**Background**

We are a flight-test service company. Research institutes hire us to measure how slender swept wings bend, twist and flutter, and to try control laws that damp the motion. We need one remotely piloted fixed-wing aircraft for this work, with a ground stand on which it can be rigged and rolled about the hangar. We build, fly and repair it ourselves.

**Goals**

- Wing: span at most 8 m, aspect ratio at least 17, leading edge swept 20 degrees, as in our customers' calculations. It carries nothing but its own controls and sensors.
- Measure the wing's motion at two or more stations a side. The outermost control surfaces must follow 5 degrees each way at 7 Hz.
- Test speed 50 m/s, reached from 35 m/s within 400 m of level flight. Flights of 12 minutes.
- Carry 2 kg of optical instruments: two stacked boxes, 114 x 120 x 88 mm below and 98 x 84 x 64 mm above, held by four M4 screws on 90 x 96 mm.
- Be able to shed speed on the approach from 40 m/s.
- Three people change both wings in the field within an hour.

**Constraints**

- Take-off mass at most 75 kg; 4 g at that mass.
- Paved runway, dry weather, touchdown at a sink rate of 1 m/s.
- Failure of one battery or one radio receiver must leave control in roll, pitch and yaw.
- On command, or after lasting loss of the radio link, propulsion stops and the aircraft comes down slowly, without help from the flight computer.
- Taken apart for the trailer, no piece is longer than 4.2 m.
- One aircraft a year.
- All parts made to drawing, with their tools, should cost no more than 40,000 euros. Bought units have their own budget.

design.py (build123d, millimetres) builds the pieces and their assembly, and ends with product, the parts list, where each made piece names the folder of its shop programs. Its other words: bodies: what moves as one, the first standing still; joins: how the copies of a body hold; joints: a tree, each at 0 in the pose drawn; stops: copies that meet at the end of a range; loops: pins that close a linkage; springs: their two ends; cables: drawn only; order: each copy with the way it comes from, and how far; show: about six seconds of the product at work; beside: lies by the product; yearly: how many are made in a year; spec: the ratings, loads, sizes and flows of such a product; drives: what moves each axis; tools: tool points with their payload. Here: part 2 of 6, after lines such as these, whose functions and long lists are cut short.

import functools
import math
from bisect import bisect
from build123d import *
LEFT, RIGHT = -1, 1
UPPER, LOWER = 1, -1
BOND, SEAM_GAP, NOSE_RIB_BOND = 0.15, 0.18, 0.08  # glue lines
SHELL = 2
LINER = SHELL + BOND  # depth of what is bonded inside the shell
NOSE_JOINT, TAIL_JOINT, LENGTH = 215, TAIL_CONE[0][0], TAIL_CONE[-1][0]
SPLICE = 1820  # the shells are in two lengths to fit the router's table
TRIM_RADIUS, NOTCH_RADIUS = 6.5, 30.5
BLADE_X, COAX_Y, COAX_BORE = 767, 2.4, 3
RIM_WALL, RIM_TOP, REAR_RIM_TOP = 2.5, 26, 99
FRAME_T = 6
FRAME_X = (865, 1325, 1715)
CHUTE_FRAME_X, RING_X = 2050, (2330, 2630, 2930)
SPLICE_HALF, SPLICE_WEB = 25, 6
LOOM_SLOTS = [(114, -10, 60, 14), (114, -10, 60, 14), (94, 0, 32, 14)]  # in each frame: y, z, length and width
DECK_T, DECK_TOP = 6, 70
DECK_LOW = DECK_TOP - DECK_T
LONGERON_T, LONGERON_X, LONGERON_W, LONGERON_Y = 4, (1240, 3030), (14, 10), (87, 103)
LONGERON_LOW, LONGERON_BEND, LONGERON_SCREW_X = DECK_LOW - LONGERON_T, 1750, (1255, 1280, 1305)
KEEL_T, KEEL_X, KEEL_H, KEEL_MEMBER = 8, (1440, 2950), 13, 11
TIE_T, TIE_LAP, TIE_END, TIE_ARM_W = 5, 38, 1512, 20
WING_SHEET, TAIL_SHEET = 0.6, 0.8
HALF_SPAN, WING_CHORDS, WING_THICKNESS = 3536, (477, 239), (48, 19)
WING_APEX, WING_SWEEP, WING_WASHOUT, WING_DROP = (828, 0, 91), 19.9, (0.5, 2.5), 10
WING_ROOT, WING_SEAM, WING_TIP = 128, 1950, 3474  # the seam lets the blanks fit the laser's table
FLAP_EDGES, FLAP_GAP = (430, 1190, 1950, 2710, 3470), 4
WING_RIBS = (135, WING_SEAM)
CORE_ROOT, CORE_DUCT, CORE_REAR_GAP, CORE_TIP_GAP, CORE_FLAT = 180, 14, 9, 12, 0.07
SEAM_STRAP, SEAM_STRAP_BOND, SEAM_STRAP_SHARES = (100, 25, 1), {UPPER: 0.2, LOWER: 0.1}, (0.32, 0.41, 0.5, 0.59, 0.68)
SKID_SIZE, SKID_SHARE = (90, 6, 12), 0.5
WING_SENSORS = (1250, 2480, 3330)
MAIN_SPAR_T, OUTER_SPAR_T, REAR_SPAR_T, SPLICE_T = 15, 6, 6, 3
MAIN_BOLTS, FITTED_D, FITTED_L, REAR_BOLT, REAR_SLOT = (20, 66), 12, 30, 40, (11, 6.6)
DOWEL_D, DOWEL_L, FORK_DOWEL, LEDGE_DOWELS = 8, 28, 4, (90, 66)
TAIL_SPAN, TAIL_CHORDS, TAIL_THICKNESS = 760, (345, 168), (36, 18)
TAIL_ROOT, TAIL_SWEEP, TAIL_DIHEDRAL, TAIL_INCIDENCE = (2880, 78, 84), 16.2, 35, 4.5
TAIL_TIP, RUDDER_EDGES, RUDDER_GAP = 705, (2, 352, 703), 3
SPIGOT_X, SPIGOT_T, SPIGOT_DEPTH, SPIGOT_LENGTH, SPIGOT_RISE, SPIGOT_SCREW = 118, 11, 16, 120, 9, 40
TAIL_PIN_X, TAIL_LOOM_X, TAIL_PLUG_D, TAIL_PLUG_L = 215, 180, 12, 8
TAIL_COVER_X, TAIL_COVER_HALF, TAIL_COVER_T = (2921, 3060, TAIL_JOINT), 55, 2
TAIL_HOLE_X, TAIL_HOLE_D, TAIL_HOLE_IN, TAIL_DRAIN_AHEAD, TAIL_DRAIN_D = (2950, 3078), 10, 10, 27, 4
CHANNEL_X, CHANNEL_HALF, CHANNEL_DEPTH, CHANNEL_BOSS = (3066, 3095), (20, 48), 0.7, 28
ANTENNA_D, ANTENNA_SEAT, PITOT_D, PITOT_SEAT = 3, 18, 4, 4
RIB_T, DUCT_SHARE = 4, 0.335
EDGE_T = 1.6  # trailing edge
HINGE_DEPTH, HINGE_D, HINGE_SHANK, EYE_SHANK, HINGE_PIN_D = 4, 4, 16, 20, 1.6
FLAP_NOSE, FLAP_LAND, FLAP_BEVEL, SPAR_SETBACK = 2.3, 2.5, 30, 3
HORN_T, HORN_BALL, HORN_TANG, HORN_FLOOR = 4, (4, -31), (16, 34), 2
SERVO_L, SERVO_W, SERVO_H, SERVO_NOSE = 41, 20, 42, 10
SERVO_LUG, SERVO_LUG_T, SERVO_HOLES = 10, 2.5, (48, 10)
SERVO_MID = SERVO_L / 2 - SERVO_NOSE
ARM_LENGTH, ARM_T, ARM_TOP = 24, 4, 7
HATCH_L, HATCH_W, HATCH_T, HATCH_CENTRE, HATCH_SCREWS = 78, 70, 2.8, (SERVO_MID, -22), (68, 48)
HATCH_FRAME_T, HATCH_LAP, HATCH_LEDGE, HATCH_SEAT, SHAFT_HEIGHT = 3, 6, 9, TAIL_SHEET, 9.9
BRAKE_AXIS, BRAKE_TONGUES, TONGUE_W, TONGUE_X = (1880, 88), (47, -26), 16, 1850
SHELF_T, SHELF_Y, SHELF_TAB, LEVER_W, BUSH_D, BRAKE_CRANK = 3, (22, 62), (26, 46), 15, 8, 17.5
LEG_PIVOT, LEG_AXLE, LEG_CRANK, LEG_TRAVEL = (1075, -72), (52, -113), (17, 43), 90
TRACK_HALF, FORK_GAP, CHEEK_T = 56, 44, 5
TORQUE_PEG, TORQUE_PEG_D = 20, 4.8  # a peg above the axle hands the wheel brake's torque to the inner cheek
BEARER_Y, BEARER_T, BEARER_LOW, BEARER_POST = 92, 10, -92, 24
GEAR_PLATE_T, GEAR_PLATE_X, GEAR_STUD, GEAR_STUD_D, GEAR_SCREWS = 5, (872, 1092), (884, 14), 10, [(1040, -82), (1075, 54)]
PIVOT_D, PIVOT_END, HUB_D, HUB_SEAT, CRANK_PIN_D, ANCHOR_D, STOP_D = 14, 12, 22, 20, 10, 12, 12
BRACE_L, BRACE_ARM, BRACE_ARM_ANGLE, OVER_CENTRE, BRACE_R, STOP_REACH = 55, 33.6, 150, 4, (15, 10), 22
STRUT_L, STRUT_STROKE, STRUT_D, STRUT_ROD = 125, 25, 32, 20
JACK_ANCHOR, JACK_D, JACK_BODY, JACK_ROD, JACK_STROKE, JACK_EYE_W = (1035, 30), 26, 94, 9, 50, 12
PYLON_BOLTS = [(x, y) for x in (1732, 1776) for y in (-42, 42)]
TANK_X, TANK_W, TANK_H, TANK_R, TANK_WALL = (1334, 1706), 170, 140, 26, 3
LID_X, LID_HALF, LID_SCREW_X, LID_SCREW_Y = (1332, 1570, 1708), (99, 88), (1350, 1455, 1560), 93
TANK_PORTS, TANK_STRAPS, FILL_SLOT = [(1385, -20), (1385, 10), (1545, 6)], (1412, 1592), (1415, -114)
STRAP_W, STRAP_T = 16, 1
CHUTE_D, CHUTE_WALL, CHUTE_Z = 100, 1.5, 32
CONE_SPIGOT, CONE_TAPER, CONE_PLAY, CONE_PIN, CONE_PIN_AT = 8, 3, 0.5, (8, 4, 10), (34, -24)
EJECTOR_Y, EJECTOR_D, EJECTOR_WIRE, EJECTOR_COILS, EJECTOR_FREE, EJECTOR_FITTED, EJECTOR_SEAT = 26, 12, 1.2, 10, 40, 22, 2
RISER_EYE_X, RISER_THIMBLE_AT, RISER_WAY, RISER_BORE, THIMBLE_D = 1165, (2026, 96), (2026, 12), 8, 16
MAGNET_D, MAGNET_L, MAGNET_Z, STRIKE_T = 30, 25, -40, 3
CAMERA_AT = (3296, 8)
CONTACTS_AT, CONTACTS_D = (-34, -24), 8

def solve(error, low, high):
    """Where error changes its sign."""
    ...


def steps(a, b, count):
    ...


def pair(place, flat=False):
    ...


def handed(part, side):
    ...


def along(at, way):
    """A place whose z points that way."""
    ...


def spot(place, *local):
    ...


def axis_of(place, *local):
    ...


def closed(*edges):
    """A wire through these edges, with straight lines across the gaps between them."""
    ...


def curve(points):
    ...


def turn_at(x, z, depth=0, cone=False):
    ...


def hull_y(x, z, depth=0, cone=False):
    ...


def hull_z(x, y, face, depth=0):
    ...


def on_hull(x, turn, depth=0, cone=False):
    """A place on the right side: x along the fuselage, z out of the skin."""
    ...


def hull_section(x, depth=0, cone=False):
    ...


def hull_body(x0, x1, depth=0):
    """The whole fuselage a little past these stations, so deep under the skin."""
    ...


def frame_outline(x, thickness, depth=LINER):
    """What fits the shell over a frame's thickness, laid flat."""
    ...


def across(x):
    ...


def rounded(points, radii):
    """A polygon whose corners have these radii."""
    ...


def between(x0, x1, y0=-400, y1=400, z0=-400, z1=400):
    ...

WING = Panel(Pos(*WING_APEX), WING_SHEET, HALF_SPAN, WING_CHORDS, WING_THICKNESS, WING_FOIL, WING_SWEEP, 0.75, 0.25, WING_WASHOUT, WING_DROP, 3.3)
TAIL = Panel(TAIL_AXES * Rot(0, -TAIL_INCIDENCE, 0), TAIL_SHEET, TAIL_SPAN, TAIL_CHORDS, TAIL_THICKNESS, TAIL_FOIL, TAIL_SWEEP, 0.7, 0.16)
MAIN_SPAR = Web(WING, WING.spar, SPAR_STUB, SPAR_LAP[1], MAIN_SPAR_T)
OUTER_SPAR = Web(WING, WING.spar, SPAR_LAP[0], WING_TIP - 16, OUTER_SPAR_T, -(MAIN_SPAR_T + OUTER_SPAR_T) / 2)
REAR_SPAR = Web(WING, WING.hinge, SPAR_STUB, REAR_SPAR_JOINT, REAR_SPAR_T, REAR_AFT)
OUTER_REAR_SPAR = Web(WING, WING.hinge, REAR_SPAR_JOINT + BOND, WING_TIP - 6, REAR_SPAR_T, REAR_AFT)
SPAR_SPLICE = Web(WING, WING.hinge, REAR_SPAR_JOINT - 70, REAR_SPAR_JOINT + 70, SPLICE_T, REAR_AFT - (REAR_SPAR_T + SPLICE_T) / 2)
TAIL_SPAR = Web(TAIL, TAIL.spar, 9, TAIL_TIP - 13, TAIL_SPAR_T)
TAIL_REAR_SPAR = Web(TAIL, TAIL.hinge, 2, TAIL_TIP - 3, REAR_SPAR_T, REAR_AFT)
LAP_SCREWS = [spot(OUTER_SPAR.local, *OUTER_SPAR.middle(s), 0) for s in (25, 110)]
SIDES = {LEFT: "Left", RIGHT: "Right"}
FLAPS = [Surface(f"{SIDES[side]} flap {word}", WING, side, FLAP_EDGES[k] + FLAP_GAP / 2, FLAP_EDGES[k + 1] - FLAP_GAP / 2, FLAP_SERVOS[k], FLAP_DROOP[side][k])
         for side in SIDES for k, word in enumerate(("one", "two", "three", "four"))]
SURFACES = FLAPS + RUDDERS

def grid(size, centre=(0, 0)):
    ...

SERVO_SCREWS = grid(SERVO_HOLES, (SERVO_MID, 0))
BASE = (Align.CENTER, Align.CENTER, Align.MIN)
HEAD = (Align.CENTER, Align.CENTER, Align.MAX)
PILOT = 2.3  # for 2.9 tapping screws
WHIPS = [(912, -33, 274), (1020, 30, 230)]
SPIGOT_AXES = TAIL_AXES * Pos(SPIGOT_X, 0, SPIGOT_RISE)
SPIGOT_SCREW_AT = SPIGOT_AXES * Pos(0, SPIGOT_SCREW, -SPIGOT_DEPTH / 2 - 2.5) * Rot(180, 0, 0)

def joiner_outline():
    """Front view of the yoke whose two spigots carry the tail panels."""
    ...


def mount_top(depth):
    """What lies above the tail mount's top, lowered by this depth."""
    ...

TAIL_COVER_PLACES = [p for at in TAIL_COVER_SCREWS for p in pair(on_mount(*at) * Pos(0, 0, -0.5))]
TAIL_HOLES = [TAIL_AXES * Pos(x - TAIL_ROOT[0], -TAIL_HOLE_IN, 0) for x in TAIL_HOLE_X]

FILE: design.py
def make_tail_cover(number):
    """The front or the rear plate in the tail mount's top; the rear one has the channel that leads the riser in."""
    x0, x1 = TAIL_COVER_X[number] + 0.4 * number, TAIL_COVER_X[number + 1] - 0.4
    with BuildPart() as cover:
        add(mount_top(TAIL_COVER_T) & between(x0, x1, -TAIL_COVER_HALF, TAIL_COVER_HALF))
        add(mount_top(0), mode=Mode.SUBTRACT)
        if number:
            with BuildSketch(mode=Mode.PRIVATE) as channel:
                add(rounded([(CHANNEL_X[0], -CHANNEL_HALF[0]), (x1 + 1, -CHANNEL_HALF[1]), (x1 + 1, CHANNEL_HALF[1]), (CHANNEL_X[0], CHANNEL_HALF[0])], [12, 0, 0, 12]))
                with Locations((CHANNEL_X[1], 0)):
                    Circle(CHANNEL_BOSS / 2, mode=Mode.SUBTRACT)
            add(mount_top(CHANNEL_DEPTH) & Solid.extrude(channel.face(), (0, 0, 130)), mode=Mode.SUBTRACT)
        with Locations(*TAIL_COVER_PLACES):
            Cylinder(3.2, TAIL_COVER_T, align=BASE, mode=Mode.SUBTRACT)
            Cylinder(1.7, 4 * TAIL_COVER_T, mode=Mode.SUBTRACT)
        with Locations(*pair(TAIL_HOLES[number])):
            Cylinder(TAIL_HOLE_D / 2, 100, mode=Mode.SUBTRACT)
    return cover.part


def make_tail_joiner():
    with BuildPart() as joiner:
        with BuildSketch():
            add(joiner_outline())
        extrude(amount=SPIGOT_T / 2, both=True)
        with Locations(*joiner_taps()):
            Cylinder(2, 44, mode=Mode.SUBTRACT)
    return joiner.part


def joiner_taps():
    return [across(TAIL_ROOT[0] + SPIGOT_X).inverse() * p * Pos(0, 0, -2.5) for p in pair(SPIGOT_SCREW_AT)]


CAMERA = on_hull(CAMERA_AT[0], turn_at(*CAMERA_AT, cone=True), 0, True)
CAMERA_SIZE = (54, 24, 18)
EJECTOR_BORE, EJECTOR_X = EJECTOR_D + 1, TAIL_JOINT + EJECTOR_SEAT - EJECTOR_FITTED


def release_outline():
    """What surrounds the release magnet and the two springs beside it, which push on its own line."""
    with BuildSketch(mode=Mode.PRIVATE) as outline:
        with Locations((0, MAGNET_Z)):
            Circle(MAGNET_D / 2 + 2.5)
            SlotCenterToCenter(2 * EJECTOR_Y, EJECTOR_BORE + 5)
    return outline.sketch


def make_tail_cone():
    x0, spigot_r = TAIL_JOINT, CHUTE_D / 2 - CHUTE_WALL - CONE_PLAY
    seats = [(x0, side * EJECTOR_Y, MAGNET_Z) for side in SIDES]
    with BuildPart() as cone:
        add(Solid.make_loft([hull_section(LENGTH - (LENGTH - x0) * t ** 1.3, 0, True) for t in steps(1, 0, 14)]))
        add(Solid.make_loft([hull_section(x, SHELL, True) for x in steps(x0 + 3, LENGTH - 14, 10)]), mode=Mode.SUBTRACT)
        with Locations(Pos(x0, 0, CHUTE_Z) * Rot(0, -90, 0)):  # a short tapered spigot, which cannot wedge in the parachute tube
            Cone(spigot_r, spigot_r - CONE_TAPER, CONE_SPIGOT, align=BASE)
            Cylinder(spigot_r - CONE_TAPER - 2, 2 * CONE_SPIGOT + 2, mode=Mode.SUBTRACT)
        with Locations(Pos(x0, *CONE_PIN_AT) * Rot(0, -90, 0)):  # the pin that lets it go on one way only
            Cone(CONE_PIN[0] / 2, CONE_PIN[1] / 2, CONE_PIN[2], align=BASE)
        with Locations((x0 + 1.5, 0, CHUTE_Z)):  # bar for the drogue's bridle
            Box(3, CHUTE_D - 6, 8)
        with Locations((x0, 0, CHUTE_Z + CHUTE_D / 2 - 10)):  # notch for the riser
            Box(2 * CONE_SPIGOT + 2, RISER_BORE, CHUTE_D / 2, align=BASE, mode=Mode.SUBTRACT)
        with BuildSketch(Plane.YZ.offset(x0 + 2)):
            add(release_outline())
        extrude(amount=4)
        with Locations((x0, 0, MAGNET_Z)):
            Cylinder(MAGNET_D / 2 + 0.1, 2 * STRIKE_T, rotation=(0, 90, 0), mode=Mode.SUBTRACT)
        with Locations(*seats):
            Cylinder(EJECTOR_BORE / 2, 2 * EJECTOR_SEAT, rotation=(0, 90, 0), mode=Mode.SUBTRACT)
        with Locations((x0, *CONTACTS_AT)):
            Cylinder(CONTACTS_D / 2, 10, rotation=(0, 90, 0), mode=Mode.SUBTRACT)
        length, width, depth = CAMERA_SIZE
        with Locations(*pair(CAMERA * Pos(0, 0, 1))):
            Box(length + 4, width + 4, depth + 2, align=HEAD)
            Box(length + 0.3, width + 0.3, 2 * depth, mode=Mode.SUBTRACT)
            Cylinder(4, 2 * depth + 6, mode=Mode.SUBTRACT)
    return cone.part


def make_release_block():
    x0, x1 = EJECTOR_X - 3, TAIL_JOINT - FRAME_T
    with BuildPart() as block:
        with BuildSketch(Plane.YZ.offset(x0)):
            add(release_outline())
            with Locations((0, MAGNET_Z)):
                Circle(MAGNET_D / 2 + 0.1, mode=Mode.SUBTRACT)
        extrude(amount=x1 - x0)
        with Locations(*[(EJECTOR_X, side * EJECTOR_Y, MAGNET_Z) for side in SIDES]):
            Cylinder(EJECTOR_BORE / 2, EJECTOR_FITTED, rotation=(0, 90, 0), align=BASE, mode=Mode.SUBTRACT)
    return block.part


def make_ejector_spring():
    with BuildPart() as spring:
        Cylinder(EJECTOR_D / 2, EJECTOR_FITTED, align=BASE)
        Cylinder(EJECTOR_D / 2 - EJECTOR_WIRE, EJECTOR_FITTED, align=BASE, mode=Mode.SUBTRACT)
    return spring.part


def make_strike_plate():
    with BuildPart() as plate:
        Cylinder(MAGNET_D / 2, STRIKE_T)
    return plate.part


# ================================================================ wing and tail skins
def trim_line(panel, face, y):
    """The aft edge of a skin, in the axes of its mould."""
    edge = spot(panel.line(panel.hinge, y, y + 1, 0.4 if face == UPPER else -SPAR_SETBACK - 0.5)[0], 0, 0, 0)
    return panel.mould.to_local_coords(Vector(edge.X, edge.Y, panel.height(edge.X, edge.Y, face, panel.skin / 2)))


def skin_ends(panel, y0, y1):
    return [panel.mould.to_local_coords(panel.chord_at(0.3, y)).Y for y in (y0, y1)]


def trim_edge(panel, face, y0, y1, past=0):
    a, b = trim_line(panel, face, y0), trim_line(panel, face, y1)
    ends = skin_ends(panel, y0, y1)
    return [(a.X + (b.X - a.X) * (y - a.Y) / (b.Y - a.Y), y) for y in (ends[0] - past, ends[1] + past)]


def skin_openings(panel, face, y0, y1):
    """Hatch openings and the hole for the spigot screw, in the axes of the mould."""
    openings = []
    for s in SURFACES:
        if face == LOWER and s.panel is panel and s.side == RIGHT and y0 < s.hatch.position.Y < y1:
            corners = grid((HATCH_L + 1.4, HATCH_W + 1.4), HATCH_CENTRE)
            points = [panel.mould.to_local_coords(spot(s.hatch, *corners[k], HATCH_SEAT - panel.skin / 2)) for k in (0, 2, 3, 1)]
            openings.append(rounded([(p.X, p.Y) for p in points], TRIM_RADIUS))
    if face == LOWER and panel is TAIL:
        p = spot(TAIL.place.inverse() * SPIGOT_SCREW_AT, 0, 0, 5)
        openings.append(Face(Wire.make_circle(5, Plane((p.X, p.Y, 0)))))
    return openings


@functools.cache
def right_skin(panel, face, y0, y1):
    """Its trimmed edges are deburred by hand before it is painted and bonded."""
    def section(y):
        outer, inner = ([panel.mould.to_local_coords(p) for p in panel.flank(y, face, out, end=panel.hinge + 0.03)] for out in (panel.skin, 0))
        return closed(curve(outer), curve(inner[::-1]))

    a, b = trim_edge(panel, face, y0, y1)
    seam = panel.mould.to_local_coords(panel.point(0, y0, face)).Z
    with BuildPart() as skin:
        add(Solid.make_loft([section(y0 - 10), section(y1 + 10)], True))
        with BuildSketch(Plane.XY.offset(seam + face * SEAM_GAP / 2)):
            Polygon((-20, a[1]), a, b, (-20, b[1]), align=None)
            for opening in skin_openings(panel, face, y0, y1):
                add(opening, mode=Mode.SUBTRACT)
        extrude(amount=face * 80, dir=(0, 0, 1), mode=Mode.INTERSECT)
    return skin.part


INNER_SKIN, OUTER_SKIN, TAIL_SKIN = (WING, WING_ROOT, WING_SEAM - BOND), (WING, WING_SEAM + BOND, WING_TIP - 0.4), (TAIL, 0.3, TAIL_TIP - BOND)


def make_skin(panel, y0, y1, face, side):
    return handed(right_skin(panel, face, y0, y1), side)


def tip_section(panel, y, setback, fullness):
    """A whole section of a tip, its nose set back by a share of the chord."""
    tail = panel.chord_at(1, y)
    flanks = []
    for face in (UPPER, LOWER):
        points = panel.flank(y, face, panel.skin)[::2]
        end = tail + Vector(0, 0, face * EDGE_T / 2)
        points += [points[-1] + (end - points[-1]) * t for t in (0.5, 1)]
        middle = lambda p: panel.chord_at(panel.share_at(p.X, y), y).Z
        flanks.append([Vector(tail.X - (tail.X - p.X) * (1 - setback), y, middle(p) + (p.Z - middle(p)) * fullness) for p in points[:-1]] + [end])
    flanks[1][0] = flanks[0][0]
    return closed(curve(flanks[0]), curve(flanks[1][::-1]))


@functools.cache
def tip_cap(panel, y0, rows, hollow):
    with BuildPart() as cap:
        add(Solid.make_loft([tip_section(panel, y0 + dy, setback, fullness) for dy, setback, fullness in rows]))
        add(Solid.make_loft([panel.core(y, -BOND, 0.03, panel.hinge - 0.07) for y in (y0 - 10, y0 + 1)], True))
        add(Solid.make_loft([panel.core(y, -1.6, 0.14, panel.hinge - 0.1) for y in (y0 - 11, y0 + hollow)], True), mode=Mode.SUBTRACT)
    return cap.part


def make_wing_tip(side):
    width, (length, thickness, depth) = HALF_SPAN - WING_TIP, SKID_SIZE
    seat = WING.point(SKID_SHARE, WING_TIP + 42, LOWER)
    with BuildPart() as tip:
        add(tip_cap(WING, WING_TIP, ((0, 0, 1), (20, 0, 1), (40, 0.004, 0.96), (54, 0.03, 0.72), (width, 0.12, 0.25)), 36))
        with BuildSketch(Plane(seat, x_dir=(1, 0, 0), z_dir=(0, -1, 0))):  # the skid on which a wing lies when the aircraft stands still
            add(rounded([(-length / 2, 2), (length / 6, -depth - 2), (length / 2, 5)], [0, 40, 0]))
        extrude(amount=thickness / 2, both=True)
    return handed(tip.part, side)


ANTENNA_SEAT_AT = Pos(TAIL.chord_at(0.72, TAIL_SPAN)) * Rot(-90, 0, 0)
COAX_WAY = [TAIL.chord_at(0.56, TAIL_TIP + 6), spot(ANTENNA_SEAT_AT, 0, 0, -ANTENNA_SEAT - 1)]
PITOT_SEAT_AT = Pos(TAIL.point(0.4, TAIL_TIP + 6, LOWER, TAIL_SHEET)) * Rot(180, 0, 0)


def make_tail_tip(side):
    width = TAIL_SPAN - TAIL_TIP
    with BuildPart() as tip:
        add(tip_cap(TAIL, TAIL_TIP, ((0, 0, 1), (15, 0.02, 0.97), (30, 0.11, 0.84), (44, 0.3, 0.6), (width, 0.62, 0.34)), 12))
        if side == RIGHT:
            with Locations(ANTENNA_SEAT_AT):
                Cylinder(ANTENNA_D / 2 + 0.1, 2 * ANTENNA_SEAT + 1, mode=Mode.SUBTRACT)
            with Locations(PITOT_SEAT_AT):
                Cylinder(PITOT_D / 2 + 0.1, 2 * PITOT_SEAT + 2, mode=Mode.SUBTRACT)
            with Locations(along(COAX_WAY[0], COAX_WAY[1] - COAX_WAY[0])):
                Cylinder(COAX_BORE / 2, (COAX_WAY[1] - COAX_WAY[0]).length + 1.5, align=BASE, mode=Mode.SUBTRACT)
    return handed(tip.part, side)


def make_root_trailing_edge(side):
    def section(y, wall=0):
        x, tail = WING.hinge_at(y).X, WING.chord_at(1, y)
        face_x = REAR_SPAR.face_x(y, 1) + BOND
        top, low = WING.height(x + 1, y, UPPER, WING_SHEET), WING.height(face_x, y, LOWER, WING_SHEET)
        if wall:
            end = tail.X - 22
            return Wire.make_polygon([(x + 3, y, top - 2.2), (end, y, tail.Z + (top - tail.Z) * 22 / (tail.X - x) - 1.1), (end, y, tail.Z + 0.2),
                                      (x + 3, y, low + wall)])
        step = top - WING_SHEET - 0.4
        return Wire.make_polygon([(x + 1, y, top), tail + Vector(0, 0, EDGE_T / 2), tail - Vector(0, 0, EDGE_T / 2), (face_x, y, low), (face_x, y, step),
                                  (x + 1, y, step)])

    end = FLAP_EDGES[0] - FLAP_GAP / 2 - 1
    with BuildPart() as edge:
        add(Solid.make_loft([section(WING_ROOT), section(end)], True))
        add(Solid.make_loft([section(WING_ROOT - 1, 1.5), section(end - 2, 1.5)], True), mode=Mode.SUBTRACT)
    return handed(edge.part, side)


def make_control_surface(surface):
    bevel = math.radians(FLAP_BEVEL)
    with BuildPart() as flap:
        with BuildSketch(Plane.XY.offset(HINGE_DEPTH)):
            Polygon(*surface.plan(), align=None)
        extrude(amount=-40)
        split(bisect_by=surface.underside(), keep=Keep.TOP if surface.underside().z_dir.Z > 0 else Keep.BOTTOM)
        split(bisect_by=Plane((FLAP_NOSE, 0, -FLAP_LAND), z_dir=(math.cos(bevel), 0, math.sin(bevel))))
        with BuildSketch(Plane.XY.offset(HORN_FLOOR)):
            with Locations((sum(HORN_TANG) / 2, surface.horn_y)):
                SlotCenterToCenter(HORN_TANG[1] - HORN_TANG[0], HORN_T + 0.2)
        extrude(amount=-40, mode=Mode.SUBTRACT)
        with Locations(*[(0, surface.run(y), 0) for y in surface.hinges]):
            Cylinder(HINGE_D / 2 + 0.05, EYE_SHANK + 1, rotation=(0, 90, 0), align=BASE, mode=Mode.SUBTRACT)
    return handed(flap.part, surface.side)


# ================================================================ wing and tail structure
def make_main_spar():
    web = MAIN_SPAR
    with BuildPart() as spar:
        with BuildSketch():
            Polygon(*web.outline(), align=None)
            for s in range(260, 2200, 120):
                low, high = web.room(s)
                with Locations(web.middle(s)):
                    Circle(round(0.42 * (high - low)) / 2, mode=Mode.SUBTRACT)
            with Locations(*[web.middle(s) for s in MAIN_BOLTS]):
                Circle(FITTED_D / 2, mode=Mode.SUBTRACT)
            with Locations((0, web.middle(FORK_DOWEL)[1])):  # the fork that seats on the wing mount's inner dowel
                SlotCenterToCenter(2 * FORK_DOWEL + 0.6, DOWEL_D + 0.3, mode=Mode.SUBTRACT)
            with Locations(*[tuple(spot(web.local.inverse(), *p))[:2] for p in LAP_SCREWS]):
                Circle(2, mode=Mode.SUBTRACT)
        extrude(amount=web.thickness / 2, both=True)
    return spar.part


def plain_spar(web, holes=()):
    with BuildPart() as spar:
        with BuildSketch():
            Polygon(*web.outline(), align=None)
            for at, d in holes:
                with Locations(at):
                    Circle(d / 2, mode=Mode.SUBTRACT)
        extrude(amount=web.thickness / 2, both=True)
    return spar.part


def hinge_seats(web):
    return [(at, HINGE_D + 0.1) for at in web.hinge_holes()]


def make_outer_spar():
    return plain_spar(OUTER_SPAR, [(tuple(spot(OUTER_SPAR.local.inverse(), *p))[:2], 4.5) for p in LAP_SCREWS])


def make_rear_spar():
    with BuildPart() as spar:
        add(plain_spar(REAR_SPAR, hinge_seats(REAR_SPAR)))
        with BuildSketch():  # the rear bolt is free along the span, which the main bolts fix
            with Locations(REAR_SPAR.middle(REAR_BOLT)):
                SlotOverall(*REAR_SLOT)
        extrude(amount=REAR_SPAR_T, both=True, mode=Mode.SUBTRACT)
    return spar.part


def make_outer_rear_spar():
    return plain_spar(OUTER_REAR_SPAR, hinge_seats(OUTER_REAR_SPAR))


def make_spar_splice():
    return plain_spar(SPAR_SPLICE, hinge_seats(SPAR_SPLICE))


def make_tail_spar():
    return plain_spar(TAIL_SPAR)


def make_tail_rear_spar():
    return plain_spar(TAIL_REAR_SPAR, hinge_seats(TAIL_REAR_SPAR))


def rib_place(panel, y):
    return panel.place * Pos(0, y, 0) * Rot(90, 0, 0)


def rib_thickness(y):
    return 12 if y == WING_SEAM else RIB_T


def duct(panel, y, share=DUCT_SHARE):
    return (panel.inside(share, y, UPPER) + panel.inside(share, y, LOWER)) / 2


PLUG_SHARE, PLUG_SIZE = 0.46, (36, 16)


def make_rib(panel, y):
    """A rib between the spars, with the duct for the looms and its lightening slots."""
    t = rib_thickness(y)
    front, rear = (TAIL_SPAR, TAIL_REAR_SPAR) if panel is TAIL else (MAIN_SPAR, REAR_SPAR)
    straps = {face: SEAM_STRAP[2] + bond - BOND if y == WING_SEAM else 0 for face, bond in SEAM_STRAP_BOND.items()}
    xs = steps(front.face_x(y + t / 2, 1) + 0.1, rear.face_x(y - t / 2, -1) - 0.1, 6)
    rooms = [panel.room([Vector(x, y + k * t / 2) for k in (-1, 1)]) for x in xs]
    rooms = [(low + straps[LOWER], high - straps[UPPER]) for low, high in rooms]
    with BuildPart() as rib:
        with BuildSketch():
            with BuildLine():
                Spline(*[(x, high) for x, (_, high) in zip(xs, rooms)])
                Polyline((xs[-1], rooms[-1][1]), (xs[-1], rooms[-1][0]), (xs[0], rooms[0][0]), (xs[0], rooms[0][1]))
            make_face()
            for share in (DUCT_SHARE, PLUG_SHARE, 0.585):
                centre = duct(panel, y, share)
                low, high = panel.room([centre])
                with Locations((centre.X, centre.Z)):
                    if y == WING_RIBS[0] and share == PLUG_SHARE:
                        Rectangle(PLUG_SIZE[0] + 0.2, PLUG_SIZE[1] + 0.2, mode=Mode.SUBTRACT)
                    else:
                        SlotOverall(round(0.085 * panel.mix(panel.chords, y)), round(0.5 * (high - low)), mode=Mode.SUBTRACT)
        extrude(amount=t / 2, both=True)
    return rib.part


def make_nose_rib(y):
    t = rib_thickness(y)
    x0, x1 = WING.chord_at(0.02, y + t / 2).X, MAIN_SPAR.face_x(y - t / 2, -1) - 0.1
    xs = [x0 + (x1 - x0) * s * s for s in steps(0.15, 1, 6)]
    rooms = [WING.room([Vector(x, y + k * t / 2) for k in (-1, 1)], NOSE_RIB_BOND) for x in xs]
    with BuildPart() as rib:
        with BuildSketch():
            add(Face(closed(curve([(x, r[0]) for x, r in zip(xs, rooms)]), curve([(x, r[1]) for x, r in zip(xs, rooms)][::-1]))))
            with Locations((xs[5], sum(rooms[5]) / 2)):
                Circle(round(0.25 * (rooms[5][1] - rooms[5][0])), mode=Mode.SUBTRACT)
        extrude(amount=t / 2, both=True)
    return rib.part


def make_seam_strap():
    with BuildPart() as strap:
        with BuildSketch():
            RectangleRounded(*SEAM_STRAP[:2], 3)
        extrude(amount=SEAM_STRAP[2])
    return strap.part


def strap_place(share, face):
    """A strap lies inside the skins, across their seam, along a line that is straight in them."""
    span = (WING.inside(share, WING_SEAM + 1, face) - WING.inside(share, WING_SEAM - 1, face)).normalized()
    inward = span.cross(WING.inside(share + 0.03, WING_SEAM, face) - WING.inside(share - 0.03, WING_SEAM, face)).normalized() * face
    return WING.place * Plane(WING.inside(share, WING_SEAM, face) + inward * SEAM_STRAP_BOND[face], x_dir=span, z_dir=inward).location


SENSOR_SIZE, SENSOR_SHARES = (24, 20, 4), (0.33, 0.63)
SENSOR_SEATS = [WING.on_floor(WING.chord_at(share, y).X, y, -0.05) for y in WING_SENSORS for share in SENSOR_SHARES]
BAY_SIZE, BAY_CENTRE, BAY_DEPTH, BAY_CORNER, LEAD_WAY = (62, 72), (SERVO_MID, -30), 21, 4.5, (-60, 9, 13)
SENSOR_WAY = (34, 8)


class Core:
    """A foam core that keeps the skins from buckling, in its own axes: z up from its flat underside, y along its rear edge.

    A box core lies between two spars and leaves a duct for the looms behind the first; a nose core backs the seam of the leading edge."""

    def __init__(self, panel, y0, y1, rear, gap, front=None):
        self.panel, self.ends, self.nose = panel, (y0, y1), front is None
        self.shares = (0, panel.spar) if self.nose else (panel.spar, panel.hinge)
        start = lambda y: panel.chord_at(CORE_FLAT, y).X if self.nose else front.face_x(y, 1) + CORE_DUCT
        a, b, c, d = (Vector(x, y, panel.height(x, y, LOWER, -BOND))
                      for x, y in ((start(y0), y0), (rear.face_x(y0, -1) - gap, y0), (rear.face_x(y1, -1) - gap, y1), (start(y1), y1)))
        up = (c - a).cross(d - b).normalized()
        self.local = Plane(b + up * max((p - b).dot(up) for p in (a, b, c, d)), x_dir=(c - b).cross(up), z_dir=up).location
        ahead = Vector(-50 * self.nose, 0, 0)
        self.plan = [self.flat(p) for p in (a + ahead, b, c, d + ahead)]

    def own(self, point):
        return spot(self.local.inverse(), *point)

    def flat(self, point):
        return tuple(self.own(point))[:2]

    def pockets(self):
        """Outlines and depths of what is cut into the underside: hatch frames, servos, their leads, and sensors."""
        if self.nose:
            return []
        out, (y0, y1) = [], self.ends

        def on_hatch(s, size, centre):
            corners = grid(size, centre)
            return rounded([self.flat(spot(s.hatch, *corners[k], 0)) for k in (0, 2, 3, 1)], BAY_CORNER - 0.1)

        for s in FLAPS:
            if s.side == RIGHT and y0 < s.hatch.position.Y < y1:
                out += [(on_hatch(s, (HATCH_L + 2 * HATCH_LAP + 2, HATCH_W + 2 * HATCH_LAP + 2), HATCH_CENTRE), HATCH_FRAME_T + 1),
                        (on_hatch(s, (150, LEAD_WAY[1]), (-75, LEAD_WAY[0])), LEAD_WAY[2]),
                        (on_hatch(s, BAY_SIZE, BAY_CENTRE), BAY_DEPTH if y1 < WING_SEAM else 2 * BAY_DEPTH)]
        for y in WING_SENSORS:
            if y0 < y < y1:
                x0, x1 = (WING.chord_at(share, y).X for share in SENSOR_SHARES)
                corners, z = grid((x1 - x0 + 2 * SENSOR_WAY[0], SENSOR_WAY[0]), ((x0 + x1 - SENSOR_WAY[0]) / 2, y)), WING.height(x1, y, LOWER)
                out.append((rounded([self.flat((*corners[k], z)) for k in (0, 2, 3, 1)], BAY_CORNER), SENSOR_WAY[1]))
        return out


STRAP_REACH, CORE_PAST = SEAM_STRAP[0] / 2 + 4, 10

CORES = {"inner box": Core(WING, CORE_ROOT, WING_SEAM - STRAP_REACH, REAR_SPAR, CORE_REAR_GAP, MAIN_SPAR),
         "outer box": Core(WING, WING_SEAM + STRAP_REACH, WING_TIP - CORE_TIP_GAP, REAR_SPAR, CORE_REAR_GAP, MAIN_SPAR),
         "inner nose": Core(WING, WING_RIBS[0] + RIB_T, WING_SEAM - rib_thickness(WING_SEAM) / 2 - 1, MAIN_SPAR, 1),
         "outer nose": Core(WING, WING_SEAM + rib_thickness(WING_SEAM) / 2 + 1, WING_TIP - CORE_TIP_GAP, OUTER_SPAR, 5),
         "tail nose": Core(TAIL, CORE_TIP_GAP, TAIL_TIP - CORE_TIP_GAP - 2, TAIL_SPAR, 4)}


@functools.cache
def right_core(kind):
    core = CORES[kind]
    sections = [core.local.inverse() * core.panel.core(y, -BOND, *core.shares) for y in (core.ends[0] - CORE_PAST, core.ends[1] + CORE_PAST)]
    with BuildPart() as foam:  # the flat underside is bedded in thickened epoxy
        with BuildSketch():
            Polygon(*core.plan, align=None)
        extrude(amount=WING_THICKNESS[0] + CORE_PAST)
        add(Solid.make_loft(sections, True), mode=Mode.INTERSECT)
        for outline, depth in core.pockets():
            extrude(outline, amount=depth, dir=(0, 0, 1), mode=Mode.SUBTRACT)
    return foam.part


def make_core(kind, side):
    return handed(right_core(kind), side)


def make_tail_root(side):
    """The root rib of a tail panel with the socket for its spigot."""
    spigot, y0, end = TAIL.place.inverse() * SPIGOT_AXES, TAIL_SKIN[1], SPIGOT_LENGTH + 4
    with BuildPart() as root:
        with BuildSketch():
            Polygon((0, y0), (TAIL_REAR_SPAR.face_x(y0, -1) - BOND, y0), (TAIL_REAR_SPAR.face_x(18, -1) - BOND, 18), (TAIL_PIN_X - 8, 18), (TAIL_PIN_X - 8, 8),
                    (SPIGOT_X + 11, 8), (SPIGOT_X + 11, end), (SPIGOT_X - 10, end), (SPIGOT_X - 10, 8), (0, 8), align=None)
        extrude(amount=30, both=True)
        add(Solid.make_loft([TAIL.core(y, -BOND, 0.006, TAIL.hinge) for y in (y0 - 1, end + 1)], True), mode=Mode.INTERSECT)
        with Locations(spigot):
            Box(SPIGOT_T + 0.3, 2 * SPIGOT_LENGTH + 2, SPIGOT_DEPTH + 0.3, mode=Mode.SUBTRACT)
        with Locations(TAIL.place.inverse() * SPIGOT_SCREW_AT):
            Cylinder(4, 12, align=BASE, mode=Mode.SUBTRACT)
            Cylinder(2.25, 8, mode=Mode.SUBTRACT)
        with Locations((TAIL_PIN_X, 0, 0)):
            Cylinder(3.12, 40, rotation=(90, 0, 0), mode=Mode.SUBTRACT)
        with Locations((TAIL_LOOM_X, 0, 0), (80, 0, 0)):
            Cylinder(TAIL_PLUG_D / 2, 20, rotation=(90, 0, 0), mode=Mode.SUBTRACT)
    return handed(root.part, side)


def make_horn():
    (a, b), (x, z), top = HORN_TANG, HORN_BALL, HORN_FLOOR - 0.1
    with BuildPart() as horn:
        with BuildSketch():
            add(rounded([(a, top), (a, -21), (x - 8.5, z + 1), (x - 1, z - 7), (b, -12), (b, top)], [0.5, 4, 4, 4, 8, 0.5]))
            with Locations(HORN_BALL):
                Circle(1.5, mode=Mode.SUBTRACT)
        extrude(amount=HORN_T / 2, both=True)
    return horn.part


HATCH_FACE = HATCH_SEAT + BOND - HATCH_T


def make_hatch(side):
    """The cover of a servo bay; the servo lies on it, screwed to two posts."""
    lug_y, floor = HORN_T / 2 - ARM_TOP - SERVO_LUG, SHAFT_HEIGHT - SERVO_W / 2
    with BuildPart() as hatch:
        with BuildSketch(Plane.XY.offset(HATCH_FACE)):
            with Locations(HATCH_CENTRE):
                RectangleRounded(HATCH_L, HATCH_W, TRIM_RADIUS)
        extrude(amount=HATCH_T)
        chamfer(hatch.edges().group_by(Axis.Z)[0], 1.2)
        with Locations((SERVO_MID, HATCH_CENTRE[1] + 8, floor - 0.05)):
            Box(SERVO_HOLES[0] + 9, HATCH_W - 2, 5, align=BASE, mode=Mode.SUBTRACT)
        with Locations(*[(SERVO_MID + k * (SERVO_L / 2 + 4.2), lug_y - 5, floor - 0.1) for k in (-1, 1)]):
            Box(8, 10, SERVO_W - 1.4, align=BASE)
        with Locations(*[(x, lug_y, SHAFT_HEIGHT + y) for x, y in SERVO_SCREWS]):
            Cylinder(PILOT / 2, 22, rotation=(90, 0, 0), mode=Mode.SUBTRACT)
        with BuildSketch():
            SlotOverall(36, ARM_T + 1.6)
        extrude(amount=5, both=True, mode=Mode.SUBTRACT)
        with Locations(*[Pos(x, y, HATCH_FACE) * Rot(180, 0, 0) for x, y in grid(HATCH_SCREWS, HATCH_CENTRE)]):
            CounterSinkHole(1.7, 3.36, HATCH_T + 1, 90)
    return handed(hatch.part, side)


def make_hatch_frame():
    with BuildPart() as frame:
        with BuildSketch():
            RectangleRounded(HATCH_L + 2 * HATCH_LAP, HATCH_W + 2 * HATCH_LAP, 10)
            RectangleRounded(HATCH_L - 2 * HATCH_LEDGE, HATCH_W - 2 * HATCH_LEDGE, 2, mode=Mode.SUBTRACT)
            with GridLocations(*HATCH_SCREWS, 2, 2):
                Circle(1.5, mode=Mode.SUBTRACT)
        extrude(amount=HATCH_FRAME_T / 2, both=True)
    return frame.part


# ================================================================ wing mount
MOUNT_H, MOUNT_CHAMFER, KEEL_HALF = 60, 5, (8, 11)
MOUNT_ARMS = {MAIN_SPAR: (16, 122), REAR_SPAR: (12, 106)}  # wall and half span


def arm_face(web, y, share=0):
    """The station of an arm's face against its spar, or so far through its wall."""
    return WING_APEX[0] + web.face_x(abs(y), -1) - share * MOUNT_ARMS[web][0] / axis_of(web.local, 1, 0, 0).Y


def mount_plan():
    (_, main), (_, rear) = MOUNT_ARMS.values()
    corners = [(MAIN_SPAR, main, 1, 3), (MAIN_SPAR, main, 0, 3), (MAIN_SPAR, KEEL_HALF[0], 0, 9.5), (REAR_SPAR, KEEL_HALF[1], 1, 9.5),
               (REAR_SPAR, rear, 1, 3), (REAR_SPAR, rear, 0, 3)]
    right, radii = [(arm_face(web, y, share), y) for web, y, share, _ in corners], [c[3] for c in corners]
    return rounded([(arm_face(MAIN_SPAR, 0, 1), 0), *right, (arm_face(REAR_SPAR, 0), 0), *[(x, -y) for x, y in right[::-1]]], [30, *radii, 20, *radii[::-1]])


POST_Y = BEARER_Y + BEARER_T / 2
POST_X = [arm_face(web, POST_Y, 0.5) for web in MOUNT_ARMS]
MOUNT_FEET = [(x, side * POST_Y) for x in POST_X for side in SIDES]


def on_arm(web, at):
    """A pair of places on the front face of the arms that carry this spar; z points forward."""
    return pair(web.place * Pos(*at, -web.thickness / 2 - MOUNT_ARMS[web][0]) * Rot(180, 0, 0))


# A wing is slid in along its spar, over two dowels as ledges, until the spar's fork seats on a third. It then hangs by itself for its three bolts.
MAIN_BOLT_PLACES = [p for s in MAIN_BOLTS for p in on_arm(MAIN_SPAR, MAIN_SPAR.middle(s))]
REAR_BOLT_PLACES = on_arm(REAR_SPAR, REAR_SPAR.middle(REAR_BOLT))
DOWEL_PLACES = on_arm(MAIN_SPAR, MAIN_SPAR.middle(FORK_DOWEL)) + [p for web, s in zip(MOUNT_ARMS, LEDGE_DOWELS)
                                                                  for p in on_arm(web, (s, web.room(s)[0] - DOWEL_D / 2 - 0.1))]
RISER_EYE, EYE_D, EYE_THREAD = Pos(RISER_EYE_X, 0, DECK_TOP + MOUNT_H), 10, 17


def make_wing_mount():
    """Two swept arms for the spar stubs of both wings, and a keel between them for the pitching moment that the sweep gives."""
    with BuildPart() as mount:
        with BuildSketch(Plane.XY.offset(DECK_TOP)):
            add(mount_plan())
            with Locations(*MOUNT_FEET):
                Circle(2.65, mode=Mode.SUBTRACT)
        extrude(amount=MOUNT_H)
        with BuildSketch(Plane.YZ.offset(POST_X[0])):  # the main arms' ends are chamfered under the wing cover
            with Locations(*[(side * MOUNT_ARMS[MAIN_SPAR][1], DECK_TOP + MOUNT_H) for side in SIDES]):
                RegularPolygon(MOUNT_CHAMFER, 4)
        extrude(amount=2 * MOUNT_ARMS[MAIN_SPAR][0], both=True, mode=Mode.SUBTRACT)
        for places, d, depth in ((MAIN_BOLT_PLACES, FITTED_D, 17), (REAR_BOLT_PLACES, REAR_SLOT[1], 13), (DOWEL_PLACES, DOWEL_D - 0.03, 17)):
            with Locations(*places):
                Cylinder(d / 2, 2 * depth, mode=Mode.SUBTRACT)
        with Locations(RISER_EYE):
            Cylinder(EYE_D / 2, EYE_THREAD + 3, align=HEAD, mode=Mode.SUBTRACT)
            Cylinder(8.5 / 2, EYE_THREAD + 7.5, align=HEAD, mode=Mode.SUBTRACT)
    return mount.part


# ================================================================ frames and decks
BEARER_TABS = [(-84, -54), (14, 44)]
LOOM_Y, LOOM_Z, LOOM_BORE, KEEL_LOOM = 60, 18, 12, (18, -36)
DECK_END = SPLICE + SPLICE_HALF - SPLICE_WEB
DECK_WINDOWS = [(1072, 24, 44, 26), (1766, 0, 44, 36)]
SHELF_TOP = BRAKE_TONGUES[0] + TONGUE_W / 2 - 2 - ARM_TOP - SERVO_LUG
STRAP_Y = TANK_W / 2 + STRAP_T / 2
# place, turn, diameter and length of the units that the fuel passes in turn
AIR_TRAP, FILTER, PUMP, VALVE = FUEL_UNITS = [((1470, 44), 0, 44, 80), ((1650, 42), 0, 16, 36), ((1646, -34), 0, 32, 58), ((1560, -44), 90, 24, 26)]
FOOT_T, FOOT_EAR = 4, 5.5
FUEL_SCREWS = [Pos(*at, DECK_LOW) * Rot(0, 0, turn) * Pos(0, k * (d / 2 + FOOT_EAR), 0) * Rot(180, 0, 0) for at, turn, d, _ in FUEL_UNITS for k in (-1, 1)]


def keel_low(x):
    return hull_z(x, KEEL_T / 2, LOWER, LINER)


def longeron_edges(x):
    """The inner and the outer edge of the right longeron where it follows the shell."""
    outer = hull_y(x, DECK_LOW, LINER)
    return outer - LONGERON_W[0] + (LONGERON_W[0] - LONGERON_W[1]) * max(x - CHUTE_FRAME_X, 0) / (LONGERON_X[1] - CHUTE_FRAME_X), outer


def notches(x0, x1):
    """Where the longerons and the keel pass through a frame between these stations, laid flat."""
    inner = (longeron_edges(x1)[0] if x1 > LONGERON_BEND else LONGERON_Y[0]) - 0.4
    with BuildSketch(mode=Mode.PRIVATE) as cuts:
        with Locations(*[(side * (inner + 50), LONGERON_LOW + LONGERON_T / 2) for side in SIDES]):
            Rectangle(100, LONGERON_T + 2 * BOND)
        if x0 > KEEL_X[0]:
            with Locations((0, keel_low(x1) + KEEL_H + 0.4)):
                Rectangle(KEEL_T + 2 * BOND, 2 * KEEL_H, align=(Align.CENTER, Align.MAX))
    return cuts.sketch


def make_frame(x):
    with BuildPart() as frame:
        with BuildSketch():
            add(frame_outline(x, FRAME_T))
            with Locations((0, DECK_LOW + 100)):
                Rectangle(400, 200, mode=Mode.SUBTRACT)
            with Locations((0, -8)):
                RectangleRounded(124, 104, 24, mode=Mode.SUBTRACT)
            if x < FRAME_X[2]:
                with Locations(*[(k * POST_Y, sum(z) / 2) for k in (-1, 1) for z in BEARER_TABS]):
                    Rectangle(BEARER_T + 0.4, BEARER_TABS[0][1] - BEARER_TABS[0][0] + 0.2, mode=Mode.SUBTRACT)
            y, z, length, width = LOOM_SLOTS[FRAME_X.index(x)]
            with Locations((-y, z), (y, z)):
                SlotOverall(length, width, rotation=90, mode=Mode.SUBTRACT)
            if x > LONGERON_X[0]:
                add(notches(x - FRAME_T / 2, x + FRAME_T / 2), mode=Mode.SUBTRACT)
        extrude(amount=FRAME_T / 2, both=True)
    return frame.part


def make_chute_bulkhead():
    with BuildPart() as bulkhead:
        with BuildSketch():
            add(frame_outline(CHUTE_FRAME_X, FRAME_T))
            add(notches(CHUTE_FRAME_X - FRAME_T / 2, CHUTE_FRAME_X + FRAME_T / 2), mode=Mode.SUBTRACT)
            with Locations(*[(side * y, z) for y, z in ((LOOM_Y + 6, LOOM_Z), KEEL_LOOM) for side in SIDES]):
                Circle(7, mode=Mode.SUBTRACT)
            with Locations(*[(side * sum(SHELF_TAB) / 2, SHELF_TOP - SHELF_T - 0.1) for side in SIDES]):
                Rectangle(SHELF_TAB[1] - SHELF_TAB[0] + 0.2, 4.5, align=(Align.CENTER, Align.MIN), mode=Mode.SUBTRACT)
        extrude(amount=FRAME_T / 2, both=True)
    return bulkhead.part


def make_ring(x):
    """A frame of the tail boom round the parachute tube; the last one is the tail cone's seat."""
    if x in RING_X:
        holes = [((side * y, z), LOOM_BORE) for y, z in ((LOOM_Y, LOOM_Z), KEEL_LOOM) for side in SIDES]
    else:
        holes = [((0, MAGNET_Z), MAGNET_D + 0.2), (CONTACTS_AT, CONTACTS_D), (CONE_PIN_AT, CONE_PIN[0] + 0.6),
                 *[((side * EJECTOR_Y, MAGNET_Z), EJECTOR_BORE) for side in SIDES]]
    with BuildPart() as ring:
        with BuildSketch():
            add(frame_outline(x, FRAME_T))
            for at, d in [((0, CHUTE_Z), CHUTE_D + 0.2), *holes]:
                with Locations(at):
                    Circle(d / 2, mode=Mode.SUBTRACT)
            if x in RING_X:
                add(notches(x - FRAME_T / 2, x + FRAME_T / 2), mode=Mode.SUBTRACT)
        extrude(amount=FRAME_T / 2, both=True)
    return ring.part


def make_chute_tube():
    with BuildPart() as tube:
        with BuildSketch():
            Circle(CHUTE_D / 2)
            Circle(CHUTE_D / 2 - CHUTE_WALL, mode=Mode.SUBTRACT)
        extrude(amount=TAIL_JOINT - CHUTE_FRAME_X - FRAME_T / 2)
    return tube.part


def make_splice_ring():
    x0, x1 = SPLICE - SPLICE_HALF, SPLICE + SPLICE_HALF
    with BuildPart() as ring:
        add(hull_body(x0, x1, LINER))
        add(between(x0, x1), mode=Mode.INTERSECT)
        add(hull_body(x0, x1, LINER + RIM_WALL) - between(DECK_END, x1 + 1), mode=Mode.SUBTRACT)
        with BuildSketch(Plane.YZ.offset(DECK_END)):
            with Locations((0, -18)):
                RectangleRounded(140, 78, 30)
            with Locations((0, (SHELF_TOP - SHELF_T + 56) / 2)):
                RectangleRounded(128, 56 - SHELF_TOP + SHELF_T, 1.5)
            with Locations((0, 97)):
                SlotOverall(96, 34)
        extrude(amount=SPLICE_WEB, mode=Mode.SUBTRACT)
        with BuildSketch(Plane.YZ.offset(x0)):
            add(notches(x0, x1))
        extrude(amount=x1 - x0, mode=Mode.SUBTRACT)
    return ring.part


LONGERON_SCREWS = [(x, side * POST_Y) for side in SIDES for x in LONGERON_SCREW_X]
LID_SCREWS = [(x, side * LID_SCREW_Y) for side in SIDES for x in LID_SCREW_X]
TIE_X, TIE_TOP = FRAME_X[1] + FRAME_T / 2 + 1, BEARER_TABS[0][0]
TIE_LOW = TIE_TOP - TIE_T
TIE_BEARER_X, TIE_KEEL_X = (TIE_X + 9, TIE_X + 28), (TIE_END - 54, TIE_END - 32, TIE_END - 10)
EDGE_THREAD = 9  # depth of the M4 threads in the edges of bearers and keel


def make_longeron():
    """It is screwed to the top of a gear bearer, carries the tank lid, and follows the shell to the tail."""
    x0, (inner, outer) = LONGERON_X[0], LONGERON_Y
    rows = [(x, *longeron_edges(x)) for x in steps(LONGERON_BEND + 30, LONGERON_X[1], 16)]
    with BuildPart() as longeron:
        with BuildSketch():
            with BuildLine():
                for k in (1, 2):
                    Spline(*[(row[0], row[k]) for row in rows])
                Polyline(rows[0][:2], (LONGERON_BEND, inner), (x0, inner), (x0, outer), (LONGERON_BEND - 30, outer), rows[0][::2])
                Line(rows[-1][:2], rows[-1][::2])
            make_face()
            for holes, d in (([(x, POST_Y) for x in LONGERON_SCREW_X], 5.1), ([(x, LID_SCREW_Y) for x in LID_SCREW_X], 4)):
                with Locations(*holes):
                    Circle(d / 2, mode=Mode.SUBTRACT)
        extrude(amount=LONGERON_T / 2, both=True)
    return longeron.part


def edge_taps(part, places):
    """This flat piece with M4 threads in its edge."""
    with BuildPart(mode=Mode.PRIVATE) as tapped:
        add(part)
        with Locations(*places):
            Cylinder(2, EDGE_THREAD, align=HEAD, mode=Mode.SUBTRACT)
            Cylinder(1.65, EDGE_THREAD + 2.1, align=HEAD, mode=Mode.SUBTRACT)
    return tapped.part


KEEL_TAPS = [Pos(x, TIE_LOW) * Rot(-90, 0, 0) for x in TIE_KEEL_X]
BEARER_TAPS = [Pos(x, TIE_TOP) * Rot(90, 0, 0) for x in TIE_BEARER_X]


def make_keel():
    """The lower chord of the tail boom; between the airbrakes it rises to the spine as a truss, for the shear and the riser's rear leg."""
    x0, x1, m = SPLICE + SPLICE_HALF + BOND, CHUTE_FRAME_X - FRAME_T / 2 - BOND, KEEL_MEMBER
    chord = lambda a, b, count: [(x, keel_low(x) + KEEL_H) for x in steps(a, b, count)]
    bottom, fore, rear = [(x, keel_low(x)) for x in steps(*KEEL_X, 18)], chord(TANK_X[1] - 40, x0, 3), chord(x1, KEEL_X[1], 10)
    (_, a), (_, b), (c, d) = fore[-1], rear[0], (hull_z(x, KEEL_T / 2, UPPER, LINER + 0.3) for x in (x0, x1))
    with BuildPart() as keel:
        with BuildSketch():
            with BuildLine():
                for points in (bottom, fore, rear):
                    Spline(*points)
                Polyline(bottom[0], (KEEL_X[0], TIE_LOW), (TIE_END + 4, TIE_LOW), fore[0])
                Polyline(fore[-1], (x0, c), (x1, d), rear[0])
                Line(rear[-1], bottom[-1])
            make_face()
            add(rounded([(x0 + m, a), (x1 - 1.7 * m, b), (x0 + m, c - 1.7 * m)], 6), mode=Mode.SUBTRACT)
            add(rounded([(x0 + 1.8 * m, c - m), (x1 - m, b + 0.8 * m), (x1 - m, d - 5 * m), (x1 - 5 * m, d - m)], 6), mode=Mode.SUBTRACT)
            with Locations(RISER_THIMBLE_AT):
                Circle(THIMBLE_D / 2 + 0.1, mode=Mode.SUBTRACT)
        extrude(amount=KEEL_T / 2, both=True)
    return edge_taps(keel.part, KEEL_TAPS)


def make_keel_tie():
    """A triangle under the tank that leads the keel's thrust into both gear bearers."""
    x0, x1, half, bar = TIE_X, TIE_X + TIE_LAP, BEARER_Y + BEARER_T + 1, 14
    with BuildPart() as tie:
        with BuildSketch():
            add(rounded([(x0, -half), (x1, -half), (TIE_END, -9), (TIE_END, 9), (x1, half), (x0, half)], 4))
            add(rounded([(x0 + bar, TIE_ARM_W - half), (x1 - 6, TIE_ARM_W - half), (TIE_KEEL_X[0] - 10, 6 - TIE_ARM_W - 14),
                         (TIE_KEEL_X[0] - 10, TIE_ARM_W + 14 - 6), (x1 - 6, half - TIE_ARM_W), (x0 + bar, half - TIE_ARM_W)], 6), mode=Mode.SUBTRACT)
            with Locations(*[(x, side * POST_Y) for x in TIE_BEARER_X for side in SIDES], *[(x, 0) for x in TIE_KEEL_X]):
                Circle(2.1, mode=Mode.SUBTRACT)
        extrude(amount=TIE_T / 2, both=True)
    return tie.part


def lid_outline(gap=0):
    (x0, x1, x2), (wide, narrow) = LID_X, LID_HALF
    right = [(x0 - gap, wide + gap), (x1, wide + gap), (x2 + gap, narrow + gap)]
    return rounded([(x, -y) for x, y in right] + right[::-1], 8 + gap)


def make_tank_lid():
    """The part of the deck that unscrews and lifts out with the tank under it and the fuel system on it."""
    with BuildPart() as lid:
        with BuildSketch():
            add(lid_outline())
            for holes, d in ((TANK_PORTS, 16), (LID_SCREWS, 4.5)):
                with Locations(*holes):
                    Circle(d / 2, mode=Mode.SUBTRACT)
            with Locations(*[(x, k * STRAP_Y) for x in TANK_STRAPS for k in (-1, 1)]):
                SlotOverall(STRAP_W + 7, 6, mode=Mode.SUBTRACT)
        extrude(amount=DECK_T / 2, both=True)
        with Locations(*[Pos(0, 0, DECK_T / 2 - DECK_TOP) * p for p in FUEL_SCREWS]):
            CounterSinkHole(1.7, 3.36, DECK_T, 90)
    return lid.part


TEE_NUT = (19, 1.5, 7.5)  # flange and barrel


def make_deck():
    x0, x1 = FRAME_X[0] - FRAME_T / 2, SPLICE - SPLICE_HALF - 2
    edge = [(x, hull_y(x, DECK_TOP, LINER)) for x in steps(x0, x1, 14)]
    with BuildPart() as deck:
        with BuildSketch():
            with BuildLine():
                Spline(*edge)
                Polyline(edge[-1], (x1, 80), (DECK_END, 80), (DECK_END, -80), (x1, -80), (x1, -edge[-1][1]))
                Spline(*[(x, -y) for x, y in edge[::-1]])
                Line((x0, -edge[0][1]), edge[0])
            make_face()
            for x, y, length, width in DECK_WINDOWS:
                with Locations((x, y)):
                    RectangleRounded(length, width, 12, mode=Mode.SUBTRACT)
            for holes, d in ((PYLON_BOLTS, TEE_NUT[2] + 0.1), ([w[:2] for w in WHIPS], 6.2)):
                with Locations(*holes):
                    Circle(d / 2, mode=Mode.SUBTRACT)
            with Locations(*MOUNT_FEET):
                Rectangle(BEARER_POST + 0.3, BEARER_T + 0.4, mode=Mode.SUBTRACT)
            add(lid_outline(0.4), mode=Mode.SUBTRACT)
            with Locations(FILL_SLOT):
                SlotOverall(36, 10, mode=Mode.SUBTRACT)
        extrude(amount=DECK_T / 2, both=True)
        with Locations(*[(x, y, DECK_T / 2) for x, y in LONGERON_SCREWS]):
            CounterSinkHole(2.75, 5.6, DECK_T, 90)
    return deck.part


# ================================================================ main gear
POST_THREAD = 13
BEARER_THREADS = [(x, DECK_TOP) for x in POST_X] + [(x, LONGERON_LOW) for x in LONGERON_SCREW_X]
BEARER_WINDOWS = [[(898, -78), (1022, -78), (946, 48), (898, 48)], [(966, 48), (1038, -68), (1066, -68), (1066, 48)], [(1084, 48), (1084, -66), (1196, 48)],
                  [(1098, -78), (1290, -78), (1216, 42)], [(1240, 38), (1306, -68), (1306, 38)]]


def polar(length, degrees):
    return Vector(length * math.cos(math.radians(degrees)), length * math.sin(math.radians(degrees)))


# In side view. The knee lies above the line from the brace's pivot to the leg's crank, so that a load on the wheel presses the brace on its stop.
CRANK = Vector(LEG_PIVOT) + Vector(LEG_CRANK)
KNEE, JACK_PIN = polar(BRACE_L, OVER_CENTRE), polar(BRACE_ARM, BRACE_ARM_ANGLE)
BRACE_PIVOT = CRANK - Vector(KNEE.X + math.sqrt(STRUT_L ** 2 - KNEE.Y ** 2), 0)
STOP_FLANK = BRACE_ARM_ANGLE + math.degrees(math.acos((BRACE_R[0] - BRACE_R[1]) / BRACE_ARM))
STOP_ROD = BRACE_PIVOT + polar(BRACE_R[0] + STOP_D / 2, STOP_FLANK) + polar(STOP_REACH, STOP_FLANK - 90)
CRANK_UP = Vector(LEG_PIVOT) + Vector(LEG_CRANK).rotate(Axis.Z, LEG_TRAVEL)
BRACE_TRAVEL = round(solve(lambda a: (BRACE_PIVOT + polar(BRACE_L, OVER_CENTRE - a) - CRANK_UP).length - STRUT_L, 45, 135), 1)
JACK_LENGTH = (BRACE_PIVOT + JACK_PIN - Vector(JACK_ANCHOR)).length
GEAR_HALF = BEARER_Y - 0.1 - GEAR_PLATE_T  # inside the gear's side plates


def make_bearer():
    """A truss between the wing frames; it carries the gear, the wing mount on two posts through the deck, and the tail boom's chords."""
    x0, x1, (low, high) = FRAME_X[0] + FRAME_T / 2, FRAME_X[1] - FRAME_T / 2, BEARER_TABS[0]
    with BuildPart() as bearer:
        with BuildSketch():
            Polygon((x0, BEARER_LOW), (x1, BEARER_LOW), (x1, LONGERON_LOW), (LONGERON_X[0] - 1, LONGERON_LOW), (LONGERON_X[0] - 1, DECK_LOW), (x0, DECK_LOW),
                    align=None)
            with Locations(*[((x0 + x1) / 2, sum(z) / 2) for z in BEARER_TABS]):
                Rectangle(x1 - x0 + 2 * FRAME_T, high - low)
            Polygon((x1, low), (TIE_X + TIE_LAP, low), (TIE_X + TIE_LAP, low + 16), (TIE_X, high), (x1, high), align=None)
            with Locations(*[(x, DECK_LOW) for x in POST_X]):
                Rectangle(BEARER_POST, 2 * DECK_T)
            for window in BEARER_WINDOWS:
                add(rounded(window, 8), mode=Mode.SUBTRACT)
            for holes, d in ((GEAR_SCREWS, 6), ([GEAR_STUD], GEAR_STUD_D - 0.03)):
                with Locations(*holes):
                    Circle(d / 2, mode=Mode.SUBTRACT)
        extrude(amount=BEARER_T / 2, both=True)
        with Locations(*[Pos(*at) * Rot(-90, 0, 0) for at in BEARER_THREADS]):
            Cylinder(2.5, POST_THREAD, align=HEAD, mode=Mode.SUBTRACT)
            Cylinder(2.1, POST_THREAD + 2.4, align=HEAD, mode=Mode.SUBTRACT)
    return edge_taps(bearer.part, BEARER_TAPS)


def make_gear_plate(side):
    """A side of the frame in which the whole main gear goes in through the well: forward on to a stud in the bearer, and two screws."""
    (x0, x1), top = GEAR_PLATE_X, LONGERON_LOW + 2
    with BuildPart() as plate:
        with BuildSketch():
            add(rounded([(x0, -48), (1018, -48), (1030, BEARER_LOW), (x1, BEARER_LOW), (x1, top), (1040, top), (x0, 28)], [5, 12, 6, 10, 8, 30, 3]))
            add(rounded([(934, -24), (1070, -24), (1070, 14), (934, 14)], 12), mode=Mode.SUBTRACT)
            with Locations((x0, GEAR_STUD[1])):
                SlotCenterToCenter(2 * (GEAR_STUD[0] - x0) + 1, GEAR_STUD_D + 0.2, mode=Mode.SUBTRACT)
            for holes, d in (([LEG_PIVOT, BRACE_PIVOT], PIVOT_END), (GEAR_SCREWS, 6.4)):
                with Locations(*holes):
                    Circle(d / 2, mode=Mode.SUBTRACT)
        extrude(amount=GEAR_PLATE_T / 2, both=True)
        with Locations(*[Pos(at) * Rot(90 + 90 * side, 0, 0) * Pos(0, 0, GEAR_PLATE_T / 2) for at in (JACK_ANCHOR, STOP_ROD)]):
            CounterSinkHole(2.65, 5.6, GEAR_PLATE_T, 90)
    return plate.part


def make_cheek():
    """One side of a main leg's fork, about its pivot."""
    (ax, az), (cx, cz), skirt = LEG_AXLE, LEG_CRANK, -85
    with BuildPart() as cheek:
        with BuildSketch():
            add(rounded([(-17, 6), (-17, skirt), (ax - 17, skirt), (ax - 9, az - 11), (ax + 9, az - 11), (ax + 17, skirt), (110, skirt), (110, -52),
                         (cx - 1, cz + 17)],
                        [17, 4, 4, 8, 8, 4, 6, 12, 10]))
            add(rounded([(20, -40), (78, -40), (26, 18)], 7), mode=Mode.SUBTRACT)
            Circle(HUB_SEAT / 2, mode=Mode.SUBTRACT)
            with Locations(LEG_AXLE, (ax, az + TORQUE_PEG), LEG_CRANK):
                Circle(2.55, mode=Mode.SUBTRACT)
        extrude(amount=CHEEK_T / 2, both=True)
    return cheek.part


def make_brace_cheek():
    """One side of a brace, about its pivot: one lobe carries the shock strut, the other the actuator's rod and the flank that meets the stop."""
    hub, eye = BRACE_R
    with BuildPart() as cheek:
        with BuildSketch():
            Circle(hub)
            for at, length, angle in ((KNEE, BRACE_L, OVER_CENTRE), (JACK_PIN, BRACE_ARM, BRACE_ARM_ANGLE)):
                a, b = (angle + k * math.degrees(math.acos((hub - eye) / length)) for k in (-1, 1))
                Polygon(polar(hub, a), at + polar(eye, a), at + polar(eye, b), polar(hub, b), align=None)
                with Locations(at):
                    Circle(eye)
                    Circle(2.55, mode=Mode.SUBTRACT)
            Circle(HUB_SEAT / 2, mode=Mode.SUBTRACT)
        extrude(amount=CHEEK_T / 2, both=True)
    return cheek.part


HUB_HALF = GEAR_HALF - TRACK_HALF - 0.2
